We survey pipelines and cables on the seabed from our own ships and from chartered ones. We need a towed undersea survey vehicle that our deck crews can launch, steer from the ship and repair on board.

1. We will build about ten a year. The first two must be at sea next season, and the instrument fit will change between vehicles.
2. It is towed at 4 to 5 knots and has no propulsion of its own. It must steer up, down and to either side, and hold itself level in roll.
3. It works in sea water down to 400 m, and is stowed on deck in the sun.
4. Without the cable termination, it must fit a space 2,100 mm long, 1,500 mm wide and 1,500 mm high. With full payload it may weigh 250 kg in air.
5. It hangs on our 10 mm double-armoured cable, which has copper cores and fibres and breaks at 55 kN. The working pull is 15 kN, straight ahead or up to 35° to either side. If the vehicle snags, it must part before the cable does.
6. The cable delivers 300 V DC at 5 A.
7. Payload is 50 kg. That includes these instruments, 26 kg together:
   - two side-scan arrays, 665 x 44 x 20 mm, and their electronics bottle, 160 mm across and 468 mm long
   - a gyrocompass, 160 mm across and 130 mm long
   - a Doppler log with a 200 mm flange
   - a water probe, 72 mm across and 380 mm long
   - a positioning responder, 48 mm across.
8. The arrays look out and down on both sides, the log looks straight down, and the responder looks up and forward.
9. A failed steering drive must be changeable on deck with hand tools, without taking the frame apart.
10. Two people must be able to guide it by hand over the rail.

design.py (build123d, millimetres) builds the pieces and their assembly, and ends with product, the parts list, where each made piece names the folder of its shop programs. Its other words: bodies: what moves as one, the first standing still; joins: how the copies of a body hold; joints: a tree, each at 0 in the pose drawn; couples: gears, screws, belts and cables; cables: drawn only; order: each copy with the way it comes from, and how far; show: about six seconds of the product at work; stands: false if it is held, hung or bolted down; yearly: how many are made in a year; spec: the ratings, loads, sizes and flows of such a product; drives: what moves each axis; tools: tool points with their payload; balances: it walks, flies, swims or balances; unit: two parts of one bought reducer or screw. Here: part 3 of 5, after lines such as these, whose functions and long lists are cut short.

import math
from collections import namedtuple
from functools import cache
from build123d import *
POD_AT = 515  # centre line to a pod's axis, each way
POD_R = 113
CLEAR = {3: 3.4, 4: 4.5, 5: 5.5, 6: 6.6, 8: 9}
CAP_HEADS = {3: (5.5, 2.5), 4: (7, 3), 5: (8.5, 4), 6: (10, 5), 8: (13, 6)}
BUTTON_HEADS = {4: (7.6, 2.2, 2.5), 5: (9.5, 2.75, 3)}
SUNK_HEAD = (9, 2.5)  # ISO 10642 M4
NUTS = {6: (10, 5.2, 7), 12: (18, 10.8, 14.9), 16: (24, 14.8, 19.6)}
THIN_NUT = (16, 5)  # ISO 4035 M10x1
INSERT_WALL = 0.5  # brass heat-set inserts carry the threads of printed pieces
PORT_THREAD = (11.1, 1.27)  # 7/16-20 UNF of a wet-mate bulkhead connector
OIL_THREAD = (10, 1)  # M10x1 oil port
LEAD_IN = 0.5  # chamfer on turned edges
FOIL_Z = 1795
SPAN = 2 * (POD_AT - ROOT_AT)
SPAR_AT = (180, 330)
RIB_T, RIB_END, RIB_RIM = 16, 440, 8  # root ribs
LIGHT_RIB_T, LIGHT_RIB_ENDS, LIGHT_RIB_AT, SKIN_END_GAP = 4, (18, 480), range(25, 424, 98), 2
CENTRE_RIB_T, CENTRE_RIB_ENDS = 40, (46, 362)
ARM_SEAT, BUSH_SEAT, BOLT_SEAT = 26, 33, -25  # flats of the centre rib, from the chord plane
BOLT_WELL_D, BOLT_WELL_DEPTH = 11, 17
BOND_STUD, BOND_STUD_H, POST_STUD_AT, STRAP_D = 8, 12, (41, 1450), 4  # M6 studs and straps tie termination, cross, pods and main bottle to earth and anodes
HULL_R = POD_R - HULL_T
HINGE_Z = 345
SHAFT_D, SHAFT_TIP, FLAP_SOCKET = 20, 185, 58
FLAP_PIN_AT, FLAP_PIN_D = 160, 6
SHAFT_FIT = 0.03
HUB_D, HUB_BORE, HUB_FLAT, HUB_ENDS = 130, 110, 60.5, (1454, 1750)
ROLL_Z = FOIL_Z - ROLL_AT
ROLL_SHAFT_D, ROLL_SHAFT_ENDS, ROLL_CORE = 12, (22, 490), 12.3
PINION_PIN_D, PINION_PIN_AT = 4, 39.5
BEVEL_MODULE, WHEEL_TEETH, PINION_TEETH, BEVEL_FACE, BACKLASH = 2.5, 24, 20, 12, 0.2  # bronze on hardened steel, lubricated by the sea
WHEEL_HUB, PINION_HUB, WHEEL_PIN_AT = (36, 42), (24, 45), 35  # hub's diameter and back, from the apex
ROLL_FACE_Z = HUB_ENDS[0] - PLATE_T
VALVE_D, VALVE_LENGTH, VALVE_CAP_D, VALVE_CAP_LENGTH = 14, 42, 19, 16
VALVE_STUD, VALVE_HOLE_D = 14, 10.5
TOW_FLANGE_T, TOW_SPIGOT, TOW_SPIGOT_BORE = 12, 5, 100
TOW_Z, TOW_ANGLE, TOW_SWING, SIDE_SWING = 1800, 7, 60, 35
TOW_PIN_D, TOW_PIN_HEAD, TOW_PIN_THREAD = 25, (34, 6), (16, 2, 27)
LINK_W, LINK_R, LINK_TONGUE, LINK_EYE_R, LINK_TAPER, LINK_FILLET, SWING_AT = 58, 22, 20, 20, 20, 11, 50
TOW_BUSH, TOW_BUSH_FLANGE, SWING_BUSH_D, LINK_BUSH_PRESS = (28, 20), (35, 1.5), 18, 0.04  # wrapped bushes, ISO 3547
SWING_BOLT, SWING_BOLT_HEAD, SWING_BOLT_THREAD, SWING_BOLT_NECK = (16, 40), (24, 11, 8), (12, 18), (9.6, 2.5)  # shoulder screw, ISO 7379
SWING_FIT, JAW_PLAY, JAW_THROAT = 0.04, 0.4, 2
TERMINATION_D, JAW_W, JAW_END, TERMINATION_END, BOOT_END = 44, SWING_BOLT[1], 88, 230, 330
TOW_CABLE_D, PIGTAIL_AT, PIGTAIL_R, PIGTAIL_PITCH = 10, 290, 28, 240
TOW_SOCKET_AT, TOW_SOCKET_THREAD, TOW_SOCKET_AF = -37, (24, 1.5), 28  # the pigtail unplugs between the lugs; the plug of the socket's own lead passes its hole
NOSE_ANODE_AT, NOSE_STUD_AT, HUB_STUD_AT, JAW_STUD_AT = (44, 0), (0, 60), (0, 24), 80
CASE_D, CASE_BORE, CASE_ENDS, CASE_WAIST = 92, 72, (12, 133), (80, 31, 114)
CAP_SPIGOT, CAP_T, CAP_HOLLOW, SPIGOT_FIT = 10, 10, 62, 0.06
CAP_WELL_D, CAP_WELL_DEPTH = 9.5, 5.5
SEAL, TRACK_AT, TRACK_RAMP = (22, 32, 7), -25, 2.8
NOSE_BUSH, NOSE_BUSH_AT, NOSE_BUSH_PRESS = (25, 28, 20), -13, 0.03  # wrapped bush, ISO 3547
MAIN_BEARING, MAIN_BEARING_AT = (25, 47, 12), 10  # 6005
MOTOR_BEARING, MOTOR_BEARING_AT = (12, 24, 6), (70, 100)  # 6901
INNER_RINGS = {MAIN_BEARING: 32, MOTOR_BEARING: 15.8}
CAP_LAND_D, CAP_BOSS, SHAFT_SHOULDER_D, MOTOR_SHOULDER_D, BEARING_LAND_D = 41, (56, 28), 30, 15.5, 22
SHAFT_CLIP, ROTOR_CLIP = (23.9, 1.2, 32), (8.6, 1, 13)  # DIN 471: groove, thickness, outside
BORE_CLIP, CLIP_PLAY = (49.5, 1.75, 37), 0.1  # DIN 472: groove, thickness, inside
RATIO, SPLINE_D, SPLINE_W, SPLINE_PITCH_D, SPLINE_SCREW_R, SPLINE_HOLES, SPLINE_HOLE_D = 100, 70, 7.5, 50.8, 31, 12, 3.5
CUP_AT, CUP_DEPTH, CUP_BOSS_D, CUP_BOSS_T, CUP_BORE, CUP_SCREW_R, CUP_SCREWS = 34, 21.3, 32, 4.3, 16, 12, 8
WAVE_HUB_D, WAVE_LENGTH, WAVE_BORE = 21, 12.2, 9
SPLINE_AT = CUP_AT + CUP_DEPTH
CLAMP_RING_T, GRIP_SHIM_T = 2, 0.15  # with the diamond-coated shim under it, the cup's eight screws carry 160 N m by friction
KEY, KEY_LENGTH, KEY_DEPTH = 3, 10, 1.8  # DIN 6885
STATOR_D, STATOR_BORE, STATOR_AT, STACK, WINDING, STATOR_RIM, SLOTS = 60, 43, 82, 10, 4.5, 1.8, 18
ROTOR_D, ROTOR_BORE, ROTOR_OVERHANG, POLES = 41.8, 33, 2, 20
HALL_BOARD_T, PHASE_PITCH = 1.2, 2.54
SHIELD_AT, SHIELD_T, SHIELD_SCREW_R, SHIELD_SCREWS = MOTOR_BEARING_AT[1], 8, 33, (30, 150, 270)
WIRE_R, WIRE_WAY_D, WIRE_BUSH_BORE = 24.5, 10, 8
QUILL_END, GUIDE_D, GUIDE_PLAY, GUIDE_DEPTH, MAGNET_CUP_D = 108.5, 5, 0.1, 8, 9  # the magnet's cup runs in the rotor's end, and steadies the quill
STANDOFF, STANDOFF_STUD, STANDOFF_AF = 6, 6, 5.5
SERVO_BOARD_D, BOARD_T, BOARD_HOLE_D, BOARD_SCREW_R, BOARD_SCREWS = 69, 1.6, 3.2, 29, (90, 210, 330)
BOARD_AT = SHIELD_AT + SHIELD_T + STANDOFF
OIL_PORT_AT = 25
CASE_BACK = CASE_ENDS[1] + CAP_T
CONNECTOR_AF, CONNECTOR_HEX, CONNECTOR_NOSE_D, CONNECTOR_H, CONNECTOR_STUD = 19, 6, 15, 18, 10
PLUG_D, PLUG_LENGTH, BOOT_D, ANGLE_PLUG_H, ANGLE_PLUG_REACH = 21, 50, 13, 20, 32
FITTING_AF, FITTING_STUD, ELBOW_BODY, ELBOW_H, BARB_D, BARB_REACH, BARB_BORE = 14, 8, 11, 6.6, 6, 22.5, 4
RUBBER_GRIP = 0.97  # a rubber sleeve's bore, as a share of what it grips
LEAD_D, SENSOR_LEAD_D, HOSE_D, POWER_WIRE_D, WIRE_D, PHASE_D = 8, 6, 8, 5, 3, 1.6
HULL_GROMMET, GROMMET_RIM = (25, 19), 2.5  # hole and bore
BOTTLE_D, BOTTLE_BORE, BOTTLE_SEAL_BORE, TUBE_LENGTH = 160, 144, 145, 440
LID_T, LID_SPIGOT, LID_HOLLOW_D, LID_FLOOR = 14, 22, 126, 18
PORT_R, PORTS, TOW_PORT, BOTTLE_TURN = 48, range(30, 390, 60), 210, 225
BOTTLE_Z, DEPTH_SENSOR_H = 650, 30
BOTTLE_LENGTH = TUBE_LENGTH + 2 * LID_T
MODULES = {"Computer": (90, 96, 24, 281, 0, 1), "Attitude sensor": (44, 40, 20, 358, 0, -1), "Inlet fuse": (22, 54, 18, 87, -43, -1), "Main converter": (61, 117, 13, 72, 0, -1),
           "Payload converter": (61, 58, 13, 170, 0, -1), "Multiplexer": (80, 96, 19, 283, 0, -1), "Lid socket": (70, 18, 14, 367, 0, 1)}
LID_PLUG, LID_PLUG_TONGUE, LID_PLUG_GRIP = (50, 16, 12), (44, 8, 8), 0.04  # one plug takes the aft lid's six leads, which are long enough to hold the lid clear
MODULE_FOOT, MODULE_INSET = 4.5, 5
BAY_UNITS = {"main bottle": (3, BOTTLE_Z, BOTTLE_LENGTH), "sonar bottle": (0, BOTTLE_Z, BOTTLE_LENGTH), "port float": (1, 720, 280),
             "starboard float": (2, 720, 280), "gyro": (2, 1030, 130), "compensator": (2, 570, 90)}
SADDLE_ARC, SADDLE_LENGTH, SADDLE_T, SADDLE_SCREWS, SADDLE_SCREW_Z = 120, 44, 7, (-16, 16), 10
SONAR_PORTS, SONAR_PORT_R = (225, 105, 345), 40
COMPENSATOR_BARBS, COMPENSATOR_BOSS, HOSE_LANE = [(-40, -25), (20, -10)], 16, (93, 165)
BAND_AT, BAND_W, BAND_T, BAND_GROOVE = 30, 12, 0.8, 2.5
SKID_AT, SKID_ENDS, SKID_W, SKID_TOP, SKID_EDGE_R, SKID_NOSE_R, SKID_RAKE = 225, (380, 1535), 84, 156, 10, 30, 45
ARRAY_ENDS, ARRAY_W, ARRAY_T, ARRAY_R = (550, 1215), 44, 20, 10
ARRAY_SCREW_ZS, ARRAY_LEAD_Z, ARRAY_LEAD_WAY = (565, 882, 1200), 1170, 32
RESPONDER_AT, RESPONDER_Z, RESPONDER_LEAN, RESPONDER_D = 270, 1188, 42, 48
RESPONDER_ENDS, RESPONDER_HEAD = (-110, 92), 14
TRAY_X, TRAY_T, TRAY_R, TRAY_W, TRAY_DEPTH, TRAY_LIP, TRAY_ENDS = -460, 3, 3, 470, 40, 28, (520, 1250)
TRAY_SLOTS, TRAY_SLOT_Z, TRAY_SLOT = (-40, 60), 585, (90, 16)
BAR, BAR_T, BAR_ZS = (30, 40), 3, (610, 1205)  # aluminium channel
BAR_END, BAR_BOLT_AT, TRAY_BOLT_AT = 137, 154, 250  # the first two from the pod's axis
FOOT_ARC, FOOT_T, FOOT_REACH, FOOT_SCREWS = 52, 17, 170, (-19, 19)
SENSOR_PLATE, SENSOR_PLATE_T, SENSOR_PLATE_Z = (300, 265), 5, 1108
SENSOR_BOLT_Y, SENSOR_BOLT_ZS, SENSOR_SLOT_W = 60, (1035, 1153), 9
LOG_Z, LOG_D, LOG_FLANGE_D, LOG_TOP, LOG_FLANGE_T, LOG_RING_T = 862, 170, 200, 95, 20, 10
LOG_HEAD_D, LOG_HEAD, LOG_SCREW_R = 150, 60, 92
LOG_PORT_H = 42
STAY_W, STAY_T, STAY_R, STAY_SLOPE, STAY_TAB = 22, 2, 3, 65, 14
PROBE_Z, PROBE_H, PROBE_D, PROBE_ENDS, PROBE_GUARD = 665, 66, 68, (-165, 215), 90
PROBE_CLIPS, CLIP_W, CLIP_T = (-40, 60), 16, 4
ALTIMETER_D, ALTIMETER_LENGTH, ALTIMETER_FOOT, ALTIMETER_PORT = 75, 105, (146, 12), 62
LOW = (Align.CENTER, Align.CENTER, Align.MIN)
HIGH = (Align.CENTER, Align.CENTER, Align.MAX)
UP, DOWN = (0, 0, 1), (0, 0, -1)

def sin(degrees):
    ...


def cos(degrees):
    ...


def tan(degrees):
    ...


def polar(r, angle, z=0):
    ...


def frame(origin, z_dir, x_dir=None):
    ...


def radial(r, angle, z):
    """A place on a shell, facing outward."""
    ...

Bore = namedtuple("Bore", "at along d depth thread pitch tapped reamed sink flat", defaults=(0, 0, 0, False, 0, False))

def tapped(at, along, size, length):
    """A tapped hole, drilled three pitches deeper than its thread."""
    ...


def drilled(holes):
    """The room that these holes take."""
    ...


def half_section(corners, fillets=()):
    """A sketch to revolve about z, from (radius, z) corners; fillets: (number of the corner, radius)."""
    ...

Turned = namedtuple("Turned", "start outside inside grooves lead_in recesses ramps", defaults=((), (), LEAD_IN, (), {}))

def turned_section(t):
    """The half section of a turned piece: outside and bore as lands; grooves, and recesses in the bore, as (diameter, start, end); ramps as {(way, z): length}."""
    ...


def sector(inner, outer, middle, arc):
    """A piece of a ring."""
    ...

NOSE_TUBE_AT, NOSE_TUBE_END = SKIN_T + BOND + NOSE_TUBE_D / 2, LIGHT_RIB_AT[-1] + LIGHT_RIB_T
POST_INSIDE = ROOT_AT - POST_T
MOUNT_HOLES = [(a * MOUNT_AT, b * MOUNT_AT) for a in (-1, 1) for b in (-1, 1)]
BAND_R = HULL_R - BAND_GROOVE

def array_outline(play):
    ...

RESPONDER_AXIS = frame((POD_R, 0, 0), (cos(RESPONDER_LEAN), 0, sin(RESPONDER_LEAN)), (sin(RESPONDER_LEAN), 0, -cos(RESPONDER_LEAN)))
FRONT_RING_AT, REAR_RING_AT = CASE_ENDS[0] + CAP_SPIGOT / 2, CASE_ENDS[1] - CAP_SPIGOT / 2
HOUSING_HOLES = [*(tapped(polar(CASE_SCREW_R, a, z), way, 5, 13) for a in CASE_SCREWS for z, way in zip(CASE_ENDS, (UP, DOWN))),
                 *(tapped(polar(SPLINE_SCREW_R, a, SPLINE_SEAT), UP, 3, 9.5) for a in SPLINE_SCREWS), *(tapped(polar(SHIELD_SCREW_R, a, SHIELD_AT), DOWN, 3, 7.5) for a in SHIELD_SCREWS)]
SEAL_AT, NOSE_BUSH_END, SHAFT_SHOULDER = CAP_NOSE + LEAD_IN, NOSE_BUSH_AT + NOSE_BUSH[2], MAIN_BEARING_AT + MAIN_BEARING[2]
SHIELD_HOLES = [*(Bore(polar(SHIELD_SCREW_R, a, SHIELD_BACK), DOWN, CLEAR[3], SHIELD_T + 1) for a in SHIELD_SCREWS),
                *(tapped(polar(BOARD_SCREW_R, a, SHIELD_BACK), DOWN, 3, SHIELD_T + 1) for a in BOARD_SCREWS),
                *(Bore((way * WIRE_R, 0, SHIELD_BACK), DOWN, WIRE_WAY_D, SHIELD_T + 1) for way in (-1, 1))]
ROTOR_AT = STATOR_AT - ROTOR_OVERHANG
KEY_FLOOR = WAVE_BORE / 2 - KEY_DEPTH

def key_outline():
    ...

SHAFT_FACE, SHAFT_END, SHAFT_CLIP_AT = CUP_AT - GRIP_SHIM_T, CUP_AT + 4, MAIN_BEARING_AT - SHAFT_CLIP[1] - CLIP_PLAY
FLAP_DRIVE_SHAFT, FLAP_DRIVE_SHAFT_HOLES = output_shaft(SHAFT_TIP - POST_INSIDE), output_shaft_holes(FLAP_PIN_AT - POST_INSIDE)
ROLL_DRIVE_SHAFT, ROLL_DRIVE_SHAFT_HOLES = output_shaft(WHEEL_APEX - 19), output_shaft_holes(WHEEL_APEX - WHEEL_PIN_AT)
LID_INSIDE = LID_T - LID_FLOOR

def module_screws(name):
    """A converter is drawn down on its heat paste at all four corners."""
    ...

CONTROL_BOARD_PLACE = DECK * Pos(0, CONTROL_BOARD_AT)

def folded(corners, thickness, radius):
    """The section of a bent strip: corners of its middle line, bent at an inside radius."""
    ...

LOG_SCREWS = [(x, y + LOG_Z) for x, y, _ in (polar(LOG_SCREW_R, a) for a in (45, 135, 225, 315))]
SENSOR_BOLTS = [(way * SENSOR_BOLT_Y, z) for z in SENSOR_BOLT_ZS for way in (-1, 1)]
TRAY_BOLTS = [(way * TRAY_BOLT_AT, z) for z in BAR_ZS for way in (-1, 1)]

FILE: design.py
def sensor_slots():
    with BuildSketch() as sketch:
        with Locations(*[(way * SENSOR_BOLT_Y, sum(SENSOR_BOLT_ZS) / 2) for way in (-1, 1)]):
            SlotCenterToCenter(SENSOR_BOLT_ZS[1] - SENSOR_BOLT_ZS[0], SENSOR_SLOT_W, rotation=90)
    return sketch.sketch


def tray_cutouts():
    with BuildSketch() as sketch:
        add(sensor_slots())
        with Locations((0, LOG_Z)):
            Circle(LOG_HEAD_D / 2 + 1)
        with Locations(*LOG_SCREWS, *[(x, PROBE_Z) for x in PROBE_CLIPS]):
            Circle(CLEAR[6] / 2)
        with Locations(*[(x, TRAY_SLOT_Z) for x in TRAY_SLOTS]):
            SlotOverall(*TRAY_SLOT, rotation=90)
    return sketch.sketch


def make_tray():
    x, top, lip = (TRAY_W - TRAY_T) / 2, -TRAY_T / 2, TRAY_T / 2 - TRAY_DEPTH
    half = [(x, top), (x, lip), (TRAY_W / 2 + TRAY_LIP, lip)]
    with BuildPart() as tray:
        extrude(Plane.XZ.offset(-TRAY_ENDS[0]) * folded([*((-a, b) for a, b in half[::-1]), *half], TRAY_T, TRAY_R), TRAY_ENDS[1] - TRAY_ENDS[0], dir=(0, 1, 0))
        extrude(tray_cutouts(), TRAY_T, dir=DOWN, mode=Mode.SUBTRACT)
        add(drilled([Bore((a, b, TRAY_T - TRAY_DEPTH), DOWN, CLEAR[6], TRAY_T) for a, b in TRAY_BOLTS]), mode=Mode.SUBTRACT)
    return tray.part


BAR_LENGTH = 2 * (POD_AT - BAR_END)
CROSS_BAR_HOLES = [Bore((way * x, 0, BAR[0] / 2), DOWN, d, BAR_T + 1) for way in (-1, 1) for x, d in ((TRAY_BOLT_AT, CLEAR[6]), (POD_AT - BAR_BOLT_AT, CLEAR[8]))]


def make_cross_bar():
    with BuildPart() as bar:
        with BuildSketch(Plane.YZ):
            Rectangle(BAR[1], BAR[0])
            with Locations((0, -BAR_T)):
                Rectangle(BAR[1] - 2 * BAR_T, BAR[0], mode=Mode.SUBTRACT)
        extrude(amount=BAR_LENGTH / 2, both=True)
        add(drilled(CROSS_BAR_HOLES), mode=Mode.SUBTRACT)
    return bar.part


LEDGE = BAR[0] - 2 * BAR_T
BAR_FOOT_HOLES = [*(tapped(polar(POD_R, a), polar(1, a), 5, 12) for a in FOOT_SCREWS), tapped((BAR_BOLT_AT, LEDGE / 2, 0), (0, -1, 0), 8, LEDGE + 3)]


def bar_foot_outline():
    """About the pod's axis: x inboard, y up. The bar lies over its ledge."""
    with BuildSketch() as sketch:
        add(sector(POD_R, POD_R + FOOT_T, 0, FOOT_ARC))
        with Locations((POD_R + 2, 0)):
            Rectangle(FOOT_REACH - POD_R - 2, LEDGE, align=(Align.MIN, Align.CENTER))
        fillet([v for v in sketch.vertices() if abs(abs(v.Y) - LEDGE / 2) < 0.01], 7)
    return sketch.sketch


def make_bar_foot():
    with BuildPart() as foot:
        extrude(bar_foot_outline(), BAR[0] / 2, both=True)
        add(drilled(BAR_FOOT_HOLES), mode=Mode.SUBTRACT)
    return foot.part


def make_sensor_plate():
    with BuildPart() as plate:
        with BuildSketch():
            with Locations((0, SENSOR_PLATE_Z)):
                RectangleRounded(*SENSOR_PLATE, 10)
            add(sensor_slots(), mode=Mode.SUBTRACT)
        extrude(amount=SENSOR_PLATE_T)
    return plate.part


STAY_SCREW_Z = LOG_Z + math.sqrt(LOG_SCREW_R**2 - SENSOR_BOLT_Y**2)
STAY_REACH, STAY_RISE = SENSOR_BOLT_ZS[0] - STAY_SCREW_Z, LOG_TOP - SENSOR_PLATE_T
STAY_KNEE = 26
STAY_LINE = [(-STAY_TAB, STAY_T / 2), (STAY_KNEE, STAY_T / 2), (STAY_KNEE + STAY_RISE / tan(STAY_SLOPE), STAY_RISE + STAY_T / 2), (STAY_REACH + STAY_TAB, STAY_RISE + STAY_T / 2)]


def make_log_stay():
    with BuildPart() as stay:
        extrude(Plane.XZ * folded(STAY_LINE, STAY_T, STAY_R), STAY_W / 2, both=True)
        add(drilled([Bore((0, 0, STAY_T), DOWN, CLEAR[8], STAY_T), Bore((STAY_REACH, 0, STAY_RISE + STAY_T), DOWN, CLEAR[6], STAY_T)]), mode=Mode.SUBTRACT)
    return stay.part


# ---------------------------------------------------------------- standard parts


def make_sleeve(inside, outside, length, lead_in=0.2):
    """Washers, bushes, bearing rings, dowels and magnets."""
    with BuildPart() as sleeve:
        revolve(turned_section(Turned(0, [(outside, length)], [(inside, length)], lead_in=lead_in)), Axis.Z)
    return sleeve.part


def make_cap_screw(d, length):
    head, key = CAP_HEADS[d]
    with BuildPart() as screw:
        revolve(half_section([(0, -length), (0.4 * d, -length), (d / 2, 0.1 * d - length), (d / 2, 0), (head / 2, 0), (head / 2, 0.9 * d), (0.45 * head, d), (0, d)]), Axis.Z)
        with BuildSketch(Plane.XY.offset(d)):
            RegularPolygon(key / 2, 6, major_radius=False)
        extrude(amount=-0.55 * d, mode=Mode.SUBTRACT)
    return screw.part


def make_button_screw(d, length):
    head, height, key = BUTTON_HEADS[d]
    with BuildPart() as screw:
        revolve(half_section([(0, -length), (0.4 * d, -length), (d / 2, 0.1 * d - length), (d / 2, 0), (head / 2, 0), (head / 2, 0.15 * height), (0.45 * head, 0.4 * height),
                              (0.2 * head, height), (0, height)]), Axis.Z)
        with BuildSketch(Plane.XY.offset(height)):
            RegularPolygon(key / 2, 6, major_radius=False)
        extrude(amount=-0.55 * height, mode=Mode.SUBTRACT)
    return screw.part


def make_countersunk_screw(d, length):
    head, key = SUNK_HEAD
    with BuildPart() as screw:
        revolve(half_section([(0, -length), (0.4 * d, -length), (d / 2, 0.1 * d - length), (d / 2, (d - head) / 2), (head / 2, 0), (0, 0)]), Axis.Z)
        with BuildSketch():
            RegularPolygon(key / 2, 6, major_radius=False)
        extrude(amount=-0.45 * d, mode=Mode.SUBTRACT)
    return screw.part


def make_set_screw(d, length):
    with BuildPart() as screw:
        revolve(half_section([(0, -length), (0.4 * d, -length), (d / 2, 0.1 * d - length), (d / 2, 0), (0, 0)]), Axis.Z)
        with BuildSketch():
            RegularPolygon(d / 4, 6, major_radius=False)
        extrude(amount=-0.6 * d, mode=Mode.SUBTRACT)
    return screw.part


def make_swing_bolt():
    (d, shoulder), (head, height, key), (size, length), (neck, relief) = SWING_BOLT, SWING_BOLT_HEAD, SWING_BOLT_THREAD, SWING_BOLT_NECK
    with BuildPart() as bolt:
        revolve(turned_section(Turned(-shoulder - length, [(size, -shoulder - relief), (neck, -shoulder), (d - SWING_FIT, 0), (head, height)])), Axis.Z)
        with BuildSketch(Plane.XY.offset(height)):
            RegularPolygon(key / 2, 6, major_radius=False)
        extrude(amount=-0.6 * height, mode=Mode.SUBTRACT)
    return bolt.part


def make_lock_nut(d):
    across, flats, height = NUTS[d]
    with BuildPart() as nut:
        with BuildSketch():
            RegularPolygon(across / 2, 6, major_radius=False)
        extrude(amount=flats)
        with Locations((0, 0, flats)):
            Cone(0.47 * across, 0.4 * across, height - flats, align=LOW)
        Hole(d / 2)
    return nut.part


def make_thin_nut():
    with BuildPart() as nut:
        with BuildSketch():
            RegularPolygon(THIN_NUT[0] / 2, 6, major_radius=False)
        extrude(amount=THIN_NUT[1])
        Hole(OIL_THREAD[0] / 2)
    return nut.part


def make_insert(d, length):
    with BuildPart() as insert:
        Cylinder(d / 2 + INSERT_WALL, length, align=HIGH)
        Hole(d / 2)
    return insert.part


def make_spring_pin(d, length):
    """About its middle."""
    with BuildPart() as pin:
        Cylinder(d / 2, length)
        chamfer(pin.edges().filter_by(GeomType.CIRCLE), 0.1 * d)
        Hole(0.3 * d)
        Box(0.12 * d, d, length, align=(Align.CENTER, Align.MAX, Align.CENTER), mode=Mode.SUBTRACT)
    return pin.part


def make_circlip(groove_d, thickness, outside):
    r, lug = groove_d / 2, (outside - groove_d) / 2
    with BuildPart() as clip:
        with BuildSketch():
            with Locations((0, 0.13 * lug)):
                Circle(r + 0.52 * lug)
            add(sector(r, outside / 2, 270, 60))
            Circle(r, mode=Mode.SUBTRACT)
            Rectangle(0.35 * r, outside, align=(Align.CENTER, Align.MAX), mode=Mode.SUBTRACT)
            with Locations(*[polar(r + lug / 2, a) for a in (251, 289)]):
                Circle(lug / 5, mode=Mode.SUBTRACT)  # for the pliers
        extrude(amount=thickness, dir=UP)
    return clip.part


def make_bore_circlip():
    r, thickness, inside = BORE_CLIP[0] / 2, BORE_CLIP[1], BORE_CLIP[2] / 2
    lug = r - inside
    with BuildPart() as clip:
        with BuildSketch():
            Circle(r)
            with Locations((0, -0.15 * lug)):
                Circle(r - 0.55 * lug, mode=Mode.SUBTRACT)
            add(sector(inside, r, 270, 56))
            Rectangle(0.45 * r, 2 * r, align=(Align.CENTER, Align.MAX), mode=Mode.SUBTRACT)
            with Locations(*[polar(r - lug / 2, a) for a in (249, 291)]):
                Circle(lug / 5, mode=Mode.SUBTRACT)  # for the pliers
        extrude(amount=thickness, dir=UP)
    return clip.part


def make_o_ring(ring, seat):
    """As it lies stretched in its groove."""
    with BuildPart() as torus:
        Torus((seat[0] + ring[1]) / 2, ring[1] / 2)
    return torus.part


def make_tow_bush():
    (d, length), (flange, thickness) = TOW_BUSH, TOW_BUSH_FLANGE
    with BuildPart() as bush:
        revolve(turned_section(Turned(-length, [(d + LINK_BUSH_PRESS, 0), (flange, thickness)], [(TOW_PIN_D, thickness)], lead_in=0.3)), Axis.Z)
    return bush.part


def make_inner_ring(bearing):
    return make_sleeve(bearing[0], INNER_RINGS[bearing], bearing[2])


def make_outer_ring(bearing):
    return make_sleeve(INNER_RINGS[bearing] + 0.6, bearing[1], bearing[2], 0.3)


def make_shaft_seal():
    """The sea is at z = 0; the main lip faces the oil."""
    r, room, width = SEAL[0] / 2, (SEAL[1] - SEAL[0]) / 2, SEAL[2]
    case = [(0.93, 0), (1, 0.1), (1, 0.9), (0.93, 1), (0.76, 1), (0.72, 0.95), (0.72, 0.28)]
    lips = [(0.3, 0.28), (0.25, 0.42), (0.4, 0.6), (0.36, 0.88), (0.23, 0.95), (0, 0.72), (0.2, 0.28), (0.2, 0.18), (0, 0.1), (0, 0.04), (0.22, 0)]
    with BuildPart() as seal:
        revolve(half_section([(r + a * room, b * width) for a, b in case + lips]), Axis.Z)
    return seal.part


def make_key():
    with BuildPart() as key:
        extrude(key_outline(), KEY, dir=(0, 1, 0))
    return key.part


def make_standoff():
    with BuildPart() as standoff:
        with BuildSketch():
            RegularPolygon(STANDOFF_AF / 2, 6, major_radius=False)
        extrude(amount=STANDOFF)
        Cylinder(3 / 2, STANDOFF_STUD, align=HIGH)
        with Locations((0, 0, STANDOFF)):
            Cylinder(3 / 2, STANDOFF - 1.5, align=HIGH, mode=Mode.SUBTRACT)
    return standoff.part


def make_grommet(hole, bore, sheet):
    rim = hole + (hole - bore) / 2
    with BuildPart() as grommet:
        revolve(turned_section(Turned(-sheet - GROMMET_RIM, [(rim, -sheet), (hole, 0), (rim, GROMMET_RIM)], [(bore, GROMMET_RIM)])), Axis.Z)
    return grommet.part


def make_anode(d, height, seat):
    with BuildPart() as anode:
        Cone(d / 2, d / 2 - 4, height, align=LOW)
        with Locations((0, 0, height)):
            CounterBoreHole(CLEAR[6] / 2, BOLT_WELL_D / 2, height - seat)
    return anode.part


def band_outline(offset_by):
    """Round a unit, and through the groove of its saddle."""
    r, far = BOTTLE_D / 2 + offset_by, BAND_R + offset_by
    leaves = SADDLE_ARC / 2 + math.degrees(math.acos(r / far))
    with BuildSketch() as sketch:
        with BuildLine():
            saddle, unit = CenterArc((0, 0), far, -SADDLE_ARC / 2, SADDLE_ARC), CenterArc((0, 0), r, leaves, 360 - 2 * leaves)
            Line(saddle @ 1, unit @ 0)
            Line(unit @ 1, saddle @ 0)
        make_face()
    return sketch.sketch


def make_band_clamp():
    with BuildPart() as band:
        extrude(band_outline(BAND_T), BAND_W / 2, both=True)
        with Locations((-BOTTLE_D / 2 - 4.5, 0, 0)):
            Box(9, 16, BAND_W)  # worm housing
            Cylinder(3.5, 28, rotation=(90, 0, 0))
        extrude(band_outline(0), BAND_W, both=True, mode=Mode.SUBTRACT)
    return band.part


def make_pipe_clip():
    with BuildPart() as clip:
        Cylinder(CLIP_W / 2 - 1, PROBE_H, align=LOW)
        with Locations(frame((0, 0, PROBE_H), (1, 0, 0), UP)):
            Cylinder(PROBE_D / 2 + CLIP_T, CLIP_W)
            Box(CLIP_W - 4, PROBE_D + 6 * CLIP_T, CLIP_W)  # the ears that draw it shut
            Cylinder(PROBE_D / 2, CLIP_W, mode=Mode.SUBTRACT)
        Cylinder(6 / 2, 16, align=LOW, mode=Mode.SUBTRACT)
    return clip.part

# ---------------------------------------------------------------- motor, reducer and bevel gears


def make_motor_stator():
    with BuildPart() as stack:
        Cylinder(STATOR_D / 2, STACK, align=LOW)
        Hole(STATOR_BORE / 2)
        with PolarLocations(STATOR_BORE / 2, SLOTS, 180 / SLOTS):
            Box(2.4, 1.2, STACK, align=LOW, mode=Mode.SUBTRACT)
    return stack.part


def make_motor_windings():
    outer, inner = STATOR_D / 2 - STATOR_RIM - 0.3, STATOR_BORE / 2 + 1.3
    with BuildPart() as windings:
        for start in (-WINDING, STACK):
            revolve(turned_section(Turned(start, [(2 * outer, start + WINDING)], [(2 * inner, start + WINDING)], lead_in=1)), Axis.Z)
        with Locations((0, 0, -WINDING), (0, 0, STACK + WINDING)):
            with PolarLocations((outer + inner) / 2, SLOTS, 180 / SLOTS):
                Box(8, 0.9, WINDING, mode=Mode.SUBTRACT)  # between the coils
        extrude(Plane.XY.offset(STACK + WINDING) * sector(inner, outer - 0.5, 0, 90), HALL_BOARD_T, dir=UP)
    return windings.part


def make_motor_rotor():
    with BuildPart() as rotor:
        Cylinder(ROTOR_D / 2, STACK + 2 * ROTOR_OVERHANG, align=LOW)
        Hole(ROTOR_BORE / 2)
        with PolarLocations(ROTOR_D / 2, POLES, 180 / POLES):
            Box(4.8, 0.5, STACK + 2 * ROTOR_OVERHANG, align=LOW, mode=Mode.SUBTRACT)  # between the magnets
    return rotor.part


def make_circular_spline():
    with BuildPart() as ring:
        revolve(turned_section(Turned(0, [(SPLINE_D, SPLINE_W)], [(SPLINE_PITCH_D + 0.1, SPLINE_W)])), Axis.Z)
        with PolarLocations(SPLINE_SCREW_R, SPLINE_HOLES):
            Hole(SPLINE_HOLE_D / 2)
    return ring.part


def make_flexspline():
    r, boss, low = SPLINE_PITCH_D / 2 - 0.2, CUP_BOSS_D / 2, -CUP_DEPTH
    with BuildPart() as cup:
        revolve(half_section([(CUP_BORE / 2, low), (boss, low), (boss, low + 0.3), (r - 2.4, low + 0.3), (r - 0.3, low + 2.4), (r - 0.3, -0.6), (r, 0), (r, SPLINE_W), (r - 0.9, SPLINE_W),
                              (r - 0.9, low + 2.7), (r - 2.7, low + 0.9), (boss, low + 0.9), (boss, low + CUP_BOSS_T), (CUP_BORE / 2, low + CUP_BOSS_T)]), Axis.Z)
        with PolarLocations(CUP_SCREW_R, CUP_SCREWS):
            Hole(SPLINE_HOLE_D / 2)
    return cup.part


def make_wave_generator():
    race, ball = 0.41 * SPLINE_PITCH_D, 0.07 * SPLINE_PITCH_D
    with BuildPart() as plug:
        Cylinder(SPLINE_PITCH_D / 2 - 1.25, SPLINE_W - 0.3, align=LOW)
        with BuildSketch(Plane.XY.offset(SPLINE_W / 2)):
            Circle(race + 0.4 * ball)
            Circle(race - 0.4 * ball, mode=Mode.SUBTRACT)
        extrude(amount=SPLINE_W, mode=Mode.SUBTRACT)  # between the races of its thin bearing
        Cylinder(WAVE_HUB_D / 2, WAVE_LENGTH, align=LOW)
        Hole(WAVE_BORE / 2)
        Box(KEY, KEY_FLOOR + KEY + 0.2, WAVE_LENGTH, align=(Align.CENTER, Align.MIN, Align.MIN), mode=Mode.SUBTRACT)
    return plug.part


def make_bevel_gear(teeth, mate, hub, bore, pin_at, pin_way, pin_d, first=0):
    """Straight 20 degree teeth, drawn on the back cone. The apex is the origin, and the first tooth lies so many degrees from +x."""
    m, cone = BEVEL_MODULE, math.degrees(math.atan2(teeth, mate))
    pitch_r, distance = m * teeth / 2, m * math.hypot(teeth, mate) / 2
    back_r, toe = pitch_r / cos(cone), 1 - BEVEL_FACE / distance

    def flank_point(height):
        r = max(back_r + height, back_r * cos(20))
        angle = math.acos(back_r * cos(20) / r)
        half = (math.pi * m - BACKLASH) / (4 * back_r) + tan(20) - math.radians(20) - math.tan(angle) + angle
        return ((back_r + height) * math.cos(half) - back_r, (back_r + height) * math.sin(half))

    def section(scale_by):
        root, *face = [(x * scale_by, y * scale_by) for x, y in map(flank_point, (-1.5 * m, -0.7 * m, 0.2 * m, m))]
        with BuildSketch(mode=Mode.PRIVATE) as sketch:
            with BuildLine():
                ThreePointArc(*face)
                ThreePointArc(*[(x, -y) for x, y in face])
                Line(face[-1], (face[-1][0], -face[-1][1]))
                Polyline(face[0], root, (root[0], -root[1]), (face[0][0], -face[0][1]))
            make_face()
        along = Vector(sin(cone), 0, cos(cone))
        return Plane(along * distance * scale_by, x_dir=(cos(cone), 0, -sin(cone)), z_dir=along) * sketch.sketch

    def on_back_cone(height, scale_by=1):
        return ((pitch_r + height * cos(cone)) * scale_by, (distance * cos(cone) - height * sin(cone)) * scale_by)

    with BuildPart() as tooth:
        loft([section(toe + 0.005), section(0.995)], ruled=True)
    front, heel = on_back_cone(-1.25 * m, toe), on_back_cone(-2.5 * m)
    with BuildPart() as gear:
        revolve(Rot(0, 0, first + 180 / teeth) * half_section([(bore / 2, front[1]), front, on_back_cone(-1.25 * m), heel, (hub[0] / 2, heel[1]), (hub[0] / 2, hub[1] - LEAD_IN),
                                                              (hub[0] / 2 - LEAD_IN, hub[1]), (bore / 2, hub[1])]), Axis.Z)
        with PolarLocations(0, teeth, first):
            add(tooth.part)
        with Locations(frame((0, 0, pin_at), pin_way)):
            Cylinder(pin_d / 2, 2 * hub[0], mode=Mode.SUBTRACT)
    return gear.part


def make_bevel_wheel():
    return make_bevel_gear(WHEEL_TEETH, PINION_TEETH, WHEEL_HUB, SHAFT_D, WHEEL_PIN_AT, (0, 1, 0), FLAP_PIN_D, 180 / WHEEL_TEETH)


def make_bevel_pinion():
    return make_bevel_gear(PINION_TEETH, WHEEL_TEETH, PINION_HUB, ROLL_SHAFT_D + SHAFT_FIT, PINION_PIN_AT, (1, 0, 0), PINION_PIN_D)


# ---------------------------------------------------------------- connectors and oil fittings: each seats on z = 0


@cache
def wet_socket():
    with BuildPart() as socket:
        with BuildSketch():
            RegularPolygon(CONNECTOR_AF / 2, 6, major_radius=False)
        extrude(amount=CONNECTOR_HEX)
        Cylinder(CONNECTOR_NOSE_D / 2, CONNECTOR_H, align=LOW)
        chamfer(socket.edges().group_by(Axis.Z)[-1], 1)
    return socket.part


def make_bulkhead_connector():
    with BuildPart() as connector:
        add(wet_socket())
        Cylinder(PORT_THREAD[0] / 2, CONNECTOR_STUD, align=HIGH)
    return connector.part


def make_tow_socket():
    with BuildPart() as socket:
        with BuildSketch():
            RegularPolygon(TOW_SOCKET_AF / 2, 6, major_radius=False)
        extrude(amount=CONNECTOR_HEX)
        add(wet_socket())
        Cylinder(TOW_SOCKET_THREAD[0] / 2, TOW_FLANGE_T, align=HIGH)
    return socket.part


def make_cable_plug():
    with BuildPart() as plug:
        revolve(half_section([(RUBBER_GRIP * CONNECTOR_NOSE_D / 2, 0), (PLUG_D / 2, 0), (PLUG_D / 2, 0.6 * PLUG_LENGTH), (BOOT_D / 2, PLUG_LENGTH), (0, PLUG_LENGTH),
                              (0, CONNECTOR_H - CONNECTOR_HEX), (RUBBER_GRIP * CONNECTOR_NOSE_D / 2, CONNECTOR_H - CONNECTOR_HEX)]), Axis.Z)
    return plug.part


ANGLE_PLUG_AXIS = ANGLE_PLUG_H - BOOT_D / 2 - 1


def make_angle_plug():
    with BuildPart() as plug:
        Cylinder(PLUG_D / 2, ANGLE_PLUG_H, align=LOW)
        fillet(plug.edges().group_by(Axis.Z)[-1], 0.8)
        with Locations(frame((0, 0, ANGLE_PLUG_AXIS), (1, 0, 0))):
            Cylinder(BOOT_D / 2, ANGLE_PLUG_REACH, align=LOW)
        Cylinder(RUBBER_GRIP * CONNECTOR_NOSE_D / 2, CONNECTOR_H - CONNECTOR_HEX, align=LOW, mode=Mode.SUBTRACT)
    return plug.part


def make_port_fitting(thread, stud, height):
    """Screw plugs, earth and bonding studs, and the depth sensor."""
    with BuildPart() as fitting:
        with BuildSketch():
            RegularPolygon((thread[0] + 5) / 2, 6, major_radius=False)
        extrude(amount=CONNECTOR_HEX)
        Cylinder(thread[0] / 2 + 1, height, align=LOW)
        Cylinder(thread[0] / 2, stud, align=HIGH)
    return fitting.part


@cache
def barb():
    neck, rings = BARB_REACH - 12, 3
    with BuildPart() as tail:
        Cylinder(BARB_D / 2, neck, align=LOW)
        with Locations(*[(0, 0, neck + k * 12 / rings) for k in range(rings)]):
            Cone(BARB_D / 2 + 0.5, BARB_D / 2 - 0.1, 12 / rings, align=LOW)
        Hole(BARB_BORE / 2)
    return tail.part


def make_oil_elbow():
    with BuildPart() as elbow:
        Box(ELBOW_BODY, ELBOW_BODY, ELBOW_BODY + 1, align=LOW)
        chamfer(elbow.edges().filter_by(Axis.Z), 1)
        Cylinder(OIL_THREAD[0] / 2, FITTING_STUD, align=HIGH)
        with Locations(frame((0, 0, ELBOW_H), (1, 0, 0))):
            add(barb())
            Cylinder(BARB_BORE / 2, BARB_REACH, align=LOW, mode=Mode.SUBTRACT)
        with Locations((0, 0, ELBOW_H + BARB_BORE / 2 + 0.5)):
            Cylinder(BARB_BORE / 2 + 0.5, 2 * ELBOW_BODY, align=HIGH, mode=Mode.SUBTRACT)
    return elbow.part


def make_fill_valve():
    with BuildPart() as valve:
        with BuildSketch():
            RegularPolygon(FITTING_AF / 2 + 1, 6, major_radius=False)
        extrude(amount=CONNECTOR_HEX)
        Cylinder(VALVE_D / 2, VALVE_LENGTH, align=LOW)
        Cylinder(OIL_THREAD[0] / 2, VALVE_STUD, align=HIGH)
        with Locations(frame((0, 0, -VALVE_STUD), DOWN)):
            add(barb())
    return valve.part


def make_valve_cap():
    with BuildPart() as cap:
        revolve(turned_section(Turned(0, [(VALVE_CAP_D, VALVE_CAP_LENGTH)], [(RUBBER_GRIP * VALVE_D, VALVE_CAP_LENGTH / 2), (0, VALVE_CAP_LENGTH)], lead_in=1)), Axis.Z)
    return cap.part


# ---------------------------------------------------------------- bought units


JAW_STUD_HOLE = tapped((0, JAW_W / 2, JAW_STUD_AT), (0, -1, 0), 6, BOND_STUD + 1.5)


def make_termination():
    """Takes the cable's armour in a cone. z runs along the cable from the pivot."""
    with BuildPart() as body:
        revolve(half_section([(0, JAW_END), (TERMINATION_D / 2, JAW_END), (TERMINATION_D / 2, TERMINATION_END - 50), (TERMINATION_D / 2 - 7, TERMINATION_END), (0, TERMINATION_END)]), Axis.Z)
        with Locations((0, 0, SWING_AT)):
            Box(JAW_W, 2 * LINK_EYE_R, JAW_END - SWING_AT, align=LOW)
            Cylinder(LINK_EYE_R, JAW_W, rotation=(0, 90, 0))
            Box(LINK_TONGUE + JAW_PLAY, 2 * TERMINATION_D, 2 * (LINK_EYE_R + JAW_THROAT), mode=Mode.SUBTRACT)
            Cylinder(SWING_BOLT[0] / 2, JAW_W, rotation=(0, 90, 0), mode=Mode.SUBTRACT)
        add(drilled([JAW_STUD_HOLE]), mode=Mode.SUBTRACT)
    return body.part


PIGTAIL_OUTLET = frame((PIGTAIL_R - 8, 0, PIGTAIL_AT), (1, -0.3, -1))


def make_bend_restrictor():
    with BuildPart() as boot:
        with Locations((0, 0, TERMINATION_END)):
            Cone(TERMINATION_D / 2 - 7, TOW_CABLE_D / 2 + 2, BOOT_END - TERMINATION_END, align=LOW)
        with Locations(PIGTAIL_OUTLET):
            Cone(LEAD_D / 2 + 1.5, LEAD_D / 2 + 0.5, PIGTAIL_R - 4, align=HIGH)  # cores and fibres branch off here
    return boot.part


def bay_body(unit):
    return turned_section(Turned(0, [(BOTTLE_D, BAY_UNITS[unit][2])], lead_in=1))


def make_sonar_bottle():
    with BuildPart() as bottle:
        revolve(bay_body("sonar bottle"), Axis.Z)
        with Locations(*[polar(SONAR_PORT_R, a, BOTTLE_LENGTH) for a in SONAR_PORTS]):
            add(wet_socket())
    return bottle.part


def make_float():
    with BuildPart() as block:
        revolve(bay_body("port float"), Axis.Z)
    return block.part


def make_gyro():
    with BuildPart() as gyro:
        revolve(bay_body("gyro"), Axis.Z)
        with Locations((0, 0, BAY_UNITS["gyro"][2])):
            add(wet_socket())
    return gyro.part


COMPENSATOR_OUTLETS = [*(frame((x, y, 0), DOWN) for x, y in COMPENSATOR_BARBS), frame((0, 0, BAY_UNITS["compensator"][2] + COMPENSATOR_BOSS / 2), polar(1, HOSE_LANE[1])) * Pos(0, 0, COMPENSATOR_BOSS - 1)]


def make_compensator():
    with BuildPart() as compensator:
        revolve(bay_body("compensator"), Axis.Z)
        Cylinder(COMPENSATOR_BOSS, BAY_UNITS["compensator"][2] + COMPENSATOR_BOSS, align=LOW)
        with Locations(*COMPENSATOR_OUTLETS):
            add(barb())
    return compensator.part


def make_module(name):
    width, length, height = MODULES[name][:3]
    with BuildPart() as module:
        Box(width, length, height, align=LOW)
        with Locations(*[(x, y, MODULE_FOOT) for x, y in module_screws(name)]):
            Box(2 * MODULE_INSET, 2 * MODULE_INSET, height, align=LOW, mode=Mode.SUBTRACT)
            Hole(CLEAR[3] / 2)
    return module.part


LID_PLUG_AT = Pos(0, MODULES["Lid socket"][1] / 2, MODULES["Lid socket"][2] / 2)


def make_lid_socket():
    with BuildPart() as socket:
        add(make_module("Lid socket"))
        with Locations(LID_PLUG_AT):
            Box(*LID_PLUG_TONGUE, align=(Align.CENTER, Align.MAX, Align.CENTER), mode=Mode.SUBTRACT)
    return socket.part


def make_lid_plug():
    width, length, height = LID_PLUG_TONGUE
    with BuildPart() as plug:
        Box(*LID_PLUG, align=(Align.CENTER, Align.MIN, Align.CENTER))
        Box(width + LID_PLUG_GRIP, length, height + LID_PLUG_GRIP, align=(Align.CENTER, Align.MAX, Align.CENTER))
    return plug.part


ARRAY_SEAT = 8


def make_sonar_array():
    with BuildPart() as array:
        extrude(array_outline(0), ARRAY_T, dir=(1, 0, 0))
        with Locations(*[frame((SKID_TOP, 0, z), (1, 0, 0)) for z in ARRAY_SCREW_ZS]):
            CounterBoreHole(CLEAR[6] / 2, BOLT_WELL_D / 2, ARRAY_T - ARRAY_SEAT)
    return array.part


def make_responder():
    with BuildPart() as body:
        revolve(turned_section(Turned(RESPONDER_ENDS[0], [(RESPONDER_D, RESPONDER_ENDS[1] - RESPONDER_HEAD)])), Axis.Z)
        with Locations(frame((0, 0, RESPONDER_ENDS[0]), DOWN)):
            add(wet_socket())
    return body.part


def make_responder_transducer():
    with BuildPart() as head:
        with Locations((0, 0, RESPONDER_ENDS[1])):
            Cylinder(RESPONDER_D / 2, RESPONDER_HEAD, align=HIGH)
        fillet(head.edges().group_by(Axis.Z)[-1], 5)
    return head.part


LOG_SOCKET = frame((LOG_D / 2, 0, LOG_PORT_H), (1, 0, 0))
LOG_THREADS = [*(tapped((x, y - LOG_Z, 0), UP, 6, 15) for x, y in LOG_SCREWS), *(tapped((way * SENSOR_BOLT_Y, STAY_SCREW_Z - LOG_Z, LOG_TOP), DOWN, 6, LOG_RING_T + 1) for way in (-1, 1))]


def make_doppler_log():
    with BuildPart() as log:
        revolve(turned_section(Turned(-LOG_HEAD, [(LOG_HEAD_D, 0), (LOG_FLANGE_D, LOG_FLANGE_T), (LOG_D - 4, LOG_TOP - LOG_RING_T), (LOG_FLANGE_D, LOG_TOP), (LOG_HEAD_D - 10, LOG_TOP + 6)], lead_in=2)), Axis.Z)
        with Locations(LOG_SOCKET):
            Cylinder(PLUG_D / 2 + 2, 8, align=HIGH)
            add(wet_socket())
        with Locations(*[frame(polar(LOG_HEAD_D / 4 + 4, a, -LOG_HEAD + 12), polar(tan(22), a, -1)) for a in range(0, 360, 90)]):
            Cylinder(LOG_HEAD_D / 6, 40, align=LOW, mode=Mode.SUBTRACT)  # four slanted beams
        add(drilled(LOG_THREADS), mode=Mode.SUBTRACT)
    return log.part


def make_probe():
    with BuildPart() as probe:
        revolve(turned_section(Turned(PROBE_ENDS[0], [(PROBE_D + 4, PROBE_ENDS[0] + PROBE_GUARD), (PROBE_D, PROBE_ENDS[1])], [(PROBE_D / 3, PROBE_ENDS[0] + 30), (0, PROBE_ENDS[1])], lead_in=2)), Axis.Z)
        with Locations((0, 0, PROBE_ENDS[1])):
            add(wet_socket())
    return probe.part


ALTIMETER_Z = sum(SENSOR_BOLT_ZS) / 2
ALTIMETER_SOCKET = frame((ALTIMETER_D / 2 + 2, 0, -ALTIMETER_PORT), (1, 0, 0))
ALTIMETER_THREADS = [tapped((x, z - ALTIMETER_Z, 0), DOWN, 8, ALTIMETER_FOOT[1] + 1) for x, z in SENSOR_BOLTS]


def make_altimeter():
    with BuildPart() as altimeter:
        with BuildSketch():
            RectangleRounded(ALTIMETER_FOOT[0], ALTIMETER_FOOT[0], 12)
        extrude(amount=-ALTIMETER_FOOT[1])
        Cylinder(ALTIMETER_D / 2, ALTIMETER_LENGTH, rotation=(0, 0, 180), align=HIGH)
        fillet(altimeter.edges().group_by(Axis.Z)[0], 5)
        with Locations(ALTIMETER_SOCKET):
            Cylinder(PLUG_D / 2 + 2, 8, align=HIGH)
            add(wet_socket())
        add(drilled(ALTIMETER_THREADS), mode=Mode.SUBTRACT)
    return altimeter.part


# ---------------------------------------------------------------- where everything sits, and the order of assembly

SIDES = ("port", "top", "starboard", "bottom")
HULLS = ("Port lower hull", "Port upper hull", "Starboard upper hull", "Starboard lower hull")
TURNS = [Rot(0, 0, 90 * k) for k in range(4)]
PODS = [turn * Pos(-POD_AT, -POD_AT) for turn in TURNS]  # pod k drives the rear flap of side k
FOILS = [turn * frame((0, -POD_AT, FOIL_Z), (1, 0, 0), DOWN) for turn in TURNS]
STRUTS = [turn * frame((0, -POD_AT, HINGE_Z), (1, 0, 0), DOWN) for turn in TURNS]
ROLL_AXES = [turn * frame((0, 0, ROLL_Z), (0, -1, 0), DOWN) for turn in TURNS]
ACTUATORS = [*(pod * frame((POST_INSIDE, 0, HINGE_Z), (-1, 0, 0), UP) for pod in PODS), frame((0, 0, ROLL_FACE_Z), DOWN, (1, 1, 0))]
DRIVEN = [*(f"{side} flap" for side in SIDES), "roll"]
OIL_PORTS = [{-1: 0}, {-1: 0, 1: 0}, {-1: 0, 1: 0}, {1: 0}, {-1: 0, 1: 180}]  # each actuator's elbows: side, and where the tail points
TOW, TOW_FLANGE_AT = Pos(0, 0, TOW_Z) * Rot(0, TOW_ANGLE, 0), Pos(0, 0, HUB_ENDS[1])
TOW_SOCKET = TOW_FLANGE_AT * Pos(TOW_SOCKET_AT, 0, TOW_FLANGE_T) * Rot(0, 0, 180)
BOTTLE = PODS[3] * Pos(0, 0, BOTTLE_Z + LID_T) * Rot(0, 0, BOTTLE_TURN)
FRONT_LID, AFT_LID = BOTTLE * Pos(0, 0, TUBE_LENGTH), BOTTLE * Rot(180, 0, 0)
CHASSIS = FRONT_LID * Pos(0, 0, LID_INSIDE)
CARD = CHASSIS * CONTROL_BOARD_PLACE * Pos(0, 0, STANDOFF)
RESPONDER_FOOT = PODS[1] * Pos(0, 0, RESPONDER_Z) * Rot(0, 0, RESPONDER_AT)
RESPONDER = RESPONDER_FOOT * RESPONDER_AXIS
TRAY = frame((TRAY_X, 0, 0), (1, 0, 0), (0, 1, 0))
LOG, ALTIMETER, PROBE = TRAY * Pos(0, LOG_Z), TRAY * Pos(0, ALTIMETER_Z, -TRAY_T), TRAY * frame((0, PROBE_Z, PROBE_H), (1, 0, 0), UP)
FLIP = Rot(180, 0, 0)

PLACES, BODIES, JOINS, SCREWS, INSERTS = {}, {"frame": []}, [], {}, {}
SCREW_KINDS = {"Cap screw": "ISO4762", "Button screw": "ISO7380", "Countersunk screw": "ISO10642", "Set screw": "ISO4026"}


def point(place, x=0, y=0, z=0):
    return (place * Pos(x, y, z)).position


def heading(place, way):
    return point(place, *way) - place.position


def numbers(vector):
    return [round(v, 4) + 0.0 for v in vector]


def latest(piece):
    return f"{piece}-{len(PLACES[piece])}"


class Bench:
    """A group that is built step by step. A way is where a piece comes from, in the piece's own axes."""

    def __init__(self, name, body="frame"):
        self.name, self.body, self.steps = name, body, []

    def copy(self, piece, place, body=None):
        PLACES.setdefault(piece, []).append(place)
        BODIES.setdefault(body or self.body, []).append(latest(piece))
        return latest(piece)

    def step(self, copies, way, travel):
        self.steps.append({"put": copies, "from": numbers(way), "travel": travel} if self.steps else {"put": copies})

    def fit(self, piece, places, way=UP, travel=25, body=None, **joins):
        """joins: how, and to which copy or copies."""
        ways = {}
        for place in places if isinstance(places, list) else [places]:
            name = self.copy(piece, place, body)
            ways.setdefault(tuple(numbers(heading(place, way))), []).append(name)
            JOINS.extend([name, other, how] for how, others in joins.items() for other in ([others] if isinstance(others, str) else others))
        for direction, copies in ways.items():
            self.step(copies, direction, travel)
        return [name for copies in ways.values() for name in copies] if isinstance(places, list) else name

    def fit_unit(self, parts, place, way, travel):
        """The parts of one bought unit, each with its body."""
        copies = [self.copy(piece, place, body) for piece, body in parts]
        self.step(copies, heading(place, way), travel)
        return copies

    def screws(self, kind, d, length, places):
        SCREWS[f"{kind} M{d}x{length}"] = f"{SCREW_KINDS[kind]} M{d}x{length}"
        return self.fit(f"{kind} M{d}x{length}", places, UP, length + 1)

    def inserts(self, d, length, place, holes, piece):
        INSERTS[f"Insert M{d}x{length}"] = f"INSERT M{d}x{length}"
        self.fit(f"Insert M{d}x{length}", heads(place, holes, d, 0), UP, length + 1, press=piece)

    def reach_in(self, *moves):
        """The last step's pieces come round a corner: their moves, from their place outward."""
        self.steps[-1] = {"put": self.steps[-1]["put"], "path": [numbers(move) for move in moves]}

    def take(self, group, way, travel):
        self.steps.append({"group": group.name, "steps": group.steps})
        self.steps.append({"put": ["@" + group.name], "from": numbers(way), "travel": travel} if len(self.steps) > 1 else {"put": ["@" + group.name]})


def heads(place, holes, size, grip, along=None):
    """Where the heads bear, of screws that go through so much grip into these tapped holes."""
    return [place * frame(Vector(h.at) - Vector(h.along) * grip, -Vector(h.along)) for h in holes if h.thread == size and along in (None, h.along)]


def from_inside(pod, angle, z, r=HULL_R):
    """A button head on the inside of a hull."""
    return pod * radial(math.sqrt(r**2 - (BUTTON_HEADS[5][0] / 2) ** 2), angle, z) * FLIP


def fit_bearing(bench, code, place, way, travel, turning):
    return bench.fit_unit([(f"Bearing {code} inner ring", turning), (f"Bearing {code} outer ring", "frame")], place, way, travel)


def fit_anode(bench, piece, place, size):
    bench.fit(piece, place)
    bench.screws("Cap screw", 6, 20, place * Pos(0, 0, size[2]))


def build_actuator(k):
    at, joint = ACTUATORS[k], DRIVEN[k]
    depth = lambda z: at * Pos(0, 0, z)
    bench, rotor, output = Bench(f"{joint} actuator"), Bench(f"{joint} rotor", f"{joint} rotor"), Bench(f"{joint} output", joint)
    housing = bench.fit("Actuator housing", at)
    bench.fit("Circular spline", depth(SPLINE_AT), DOWN, 55)
    bench.screws("Cap screw", 3, 14, heads(at, HOUSING_HOLES, 3, SPLINE_W, UP))
    stator, _ = bench.fit_unit([("Motor stator", "frame"), ("Motor windings", "frame")], depth(STATOR_AT), UP, 60)

    shaft = rotor.fit("Rotor shaft", at)
    rotor.fit("Motor rotor", depth(ROTOR_AT), UP, 30, glue=shaft)
    rings = [fit_bearing(rotor, 6901, depth(z), way, 26, rotor.body) for z, way in zip(MOTOR_BEARING_AT, (DOWN, UP))]
    rotor.fit("Key", at, (0, 1, 0), 5, press=shaft)
    bench.take(rotor, heading(at, UP), 85)
    bench.fit("Wave generator", depth(SPLINE_AT), DOWN, 60, rotor.body)
    bench.fit("Rotor circlip", depth(SPLINE_AT - ROTOR_CLIP[1]), DOWN, 45, rotor.body)
    shield = bench.fit("Bearing shield", at, UP, 36)
    bench.screws("Cap screw", 3, 14, heads(at, HOUSING_HOLES, 3, SHIELD_T, DOWN))
    bench.fit("Wire bush", [at * Pos(way * WIRE_R, 0, SHIELD_AT) for way in (-1, 1)], UP, 36, glue=shield)
    JOINS.extend([[stator, housing, "glue"], [rings[0][1], housing, "press"], [rings[1][1], shield, "press"], *([inner, shaft, "press"] for inner, _ in rings)])

    piece, turned, holes = ("Flap drive shaft", FLAP_DRIVE_SHAFT, FLAP_DRIVE_SHAFT_HOLES) if k < 4 else ("Roll drive shaft", ROLL_DRIVE_SHAFT, ROLL_DRIVE_SHAFT_HOLES)
    spindle = Bench(f"{joint} output shaft", joint)
    shaft = spindle.fit(piece, at)
    inner, outer = fit_bearing(spindle, 6005, depth(MAIN_BEARING_AT), DOWN, SHAFT_SHOULDER - turned.start + 2, joint)
    spindle.fit("Shaft circlip", depth(SHAFT_CLIP_AT), DOWN, MAIN_BEARING_AT - turned.start + 2)
    cap = output.fit("Front cap", at, body="frame")
    output.fit("Case O-ring", depth(FRONT_RING_AT), UP, 14, "frame")
    output.fit("Nose bush", depth(NOSE_BUSH_AT), UP, CAP_BOSS[1] - NOSE_BUSH_AT + 2, "frame", press=cap)
    output.take(spindle, heading(at, UP), CAP_BOSS[1] - turned.start + 2)
    output.fit("Bore circlip", depth(SHAFT_SHOULDER + CLIP_PLAY), UP, 20, "frame")
    output.fit("Shaft seal", depth(SEAL_AT), DOWN, -turned.start, "frame", press=cap)
    output.fit("Friction shim", depth(SHAFT_FACE), UP, 6)
    output.fit("Flexspline", depth(SPLINE_AT), UP, 6)
    output.fit("Clamp ring", depth(CUP_AT + CUP_BOSS_T), UP, 28)
    output.screws("Cap screw", 3, 12, heads(at, holes, 3, GRIP_SHIM_T + CUP_BOSS_T + CLAMP_RING_T))
    quill = output.fit("Encoder quill", at, UP, 40, press=shaft)
    JOINS.extend([[inner, shaft, "press"], [outer, cap, "press"]])
    bench.take(output, heading(at, DOWN), QUILL_END - CASE_ENDS[0] + 2)
    bench.screws("Cap screw", 5, 16, heads(at, HOUSING_HOLES, 5, CASE_ENDS[0] - CAP_WELL_DEPTH, UP))

    cup = bench.fit("Magnet cup", at, UP, 36, joint, press=quill)
    bench.fit("Encoder magnet", depth(QUILL_END), UP, 28, joint, glue=cup)
    bench.fit("Standoff", heads(at, SHIELD_HOLES, 3, 0), UP, 33)
    bench.fit("Servo board", depth(BOARD_AT), UP, 22)
    bench.screws("Cap screw", 3, 5, heads(at, SHIELD_HOLES, 3, STANDOFF + BOARD_T))
    lid = Bench(f"{joint} rear cap")
    lid.fit("Rear cap", at)
    lid.fit("Case O-ring", depth(REAR_RING_AT), DOWN, 8)
    for way in (-1, 1):
        port = at * Pos(0, way * OIL_PORT_AT, CASE_BACK)
        lid.fit("Oil elbow", port * Rot(0, 0, OIL_PORTS[k][way])) if way in OIL_PORTS[k] else lid.fit("Bleed plug", port)
    connector = lid.fit("Bulkhead connector", depth(CASE_BACK))
    bench.take(lid, heading(at, UP), 12)
    bench.screws("Cap screw", 5, 20, heads(at, HOUSING_HOLES, 5, CAP_T, DOWN))
    bench.fit("Angle plug", depth(CASE_BACK + CONNECTOR_HEX), UP, 14, press=connector)
    return bench, shaft


def mount_screws(k):
    return [ACTUATORS[k] * Pos(x, y, CASE_ENDS[0]) for x, y in MOUNT_HOLES]


def build_foil(k):
    at, bench = FOILS[k], Bench(f"{SIDES[k]} foil")
    rib, ends = bench.fit("Centre rib", at), (at, at * FLIP)
    bench.fit("Roll bush", ROLL_AXES[k] * Pos(0, 0, POD_AT - BUSH_SEAT), DOWN, 12, press=rib)
    spars = bench.fit("Spar", [at * Pos(x, 0) for x in SPAR_AT], UP, SPAN / 2 + CENTRE_RIB_T, glue=rib)
    ribs = [name for z in LIGHT_RIB_AT for name in bench.fit("Light rib", [end * Pos(0, 0, z) for end in ends], UP, SPAN / 2 - z, glue=spars if z == LIGHT_RIB_AT[0] else [])]
    bench.fit("Root rib", [end * Pos(0, 0, SPAN / 2 - RIB_T) for end in ends], UP, RIB_T + 1, glue=spars)
    tube = bench.fit("Nose tube", at * Pos(NOSE_TUBE_AT, 0), (-1, 0, 0), glue=ribs)
    inner = bench.fit("Inner skin", at, (0, 1, 0), 50, glue=[*ribs, tube])
    bench.fit("Outer skin", at * FLIP, (0, 1, 0), 50, glue=[*ribs, tube, inner])
    return bench
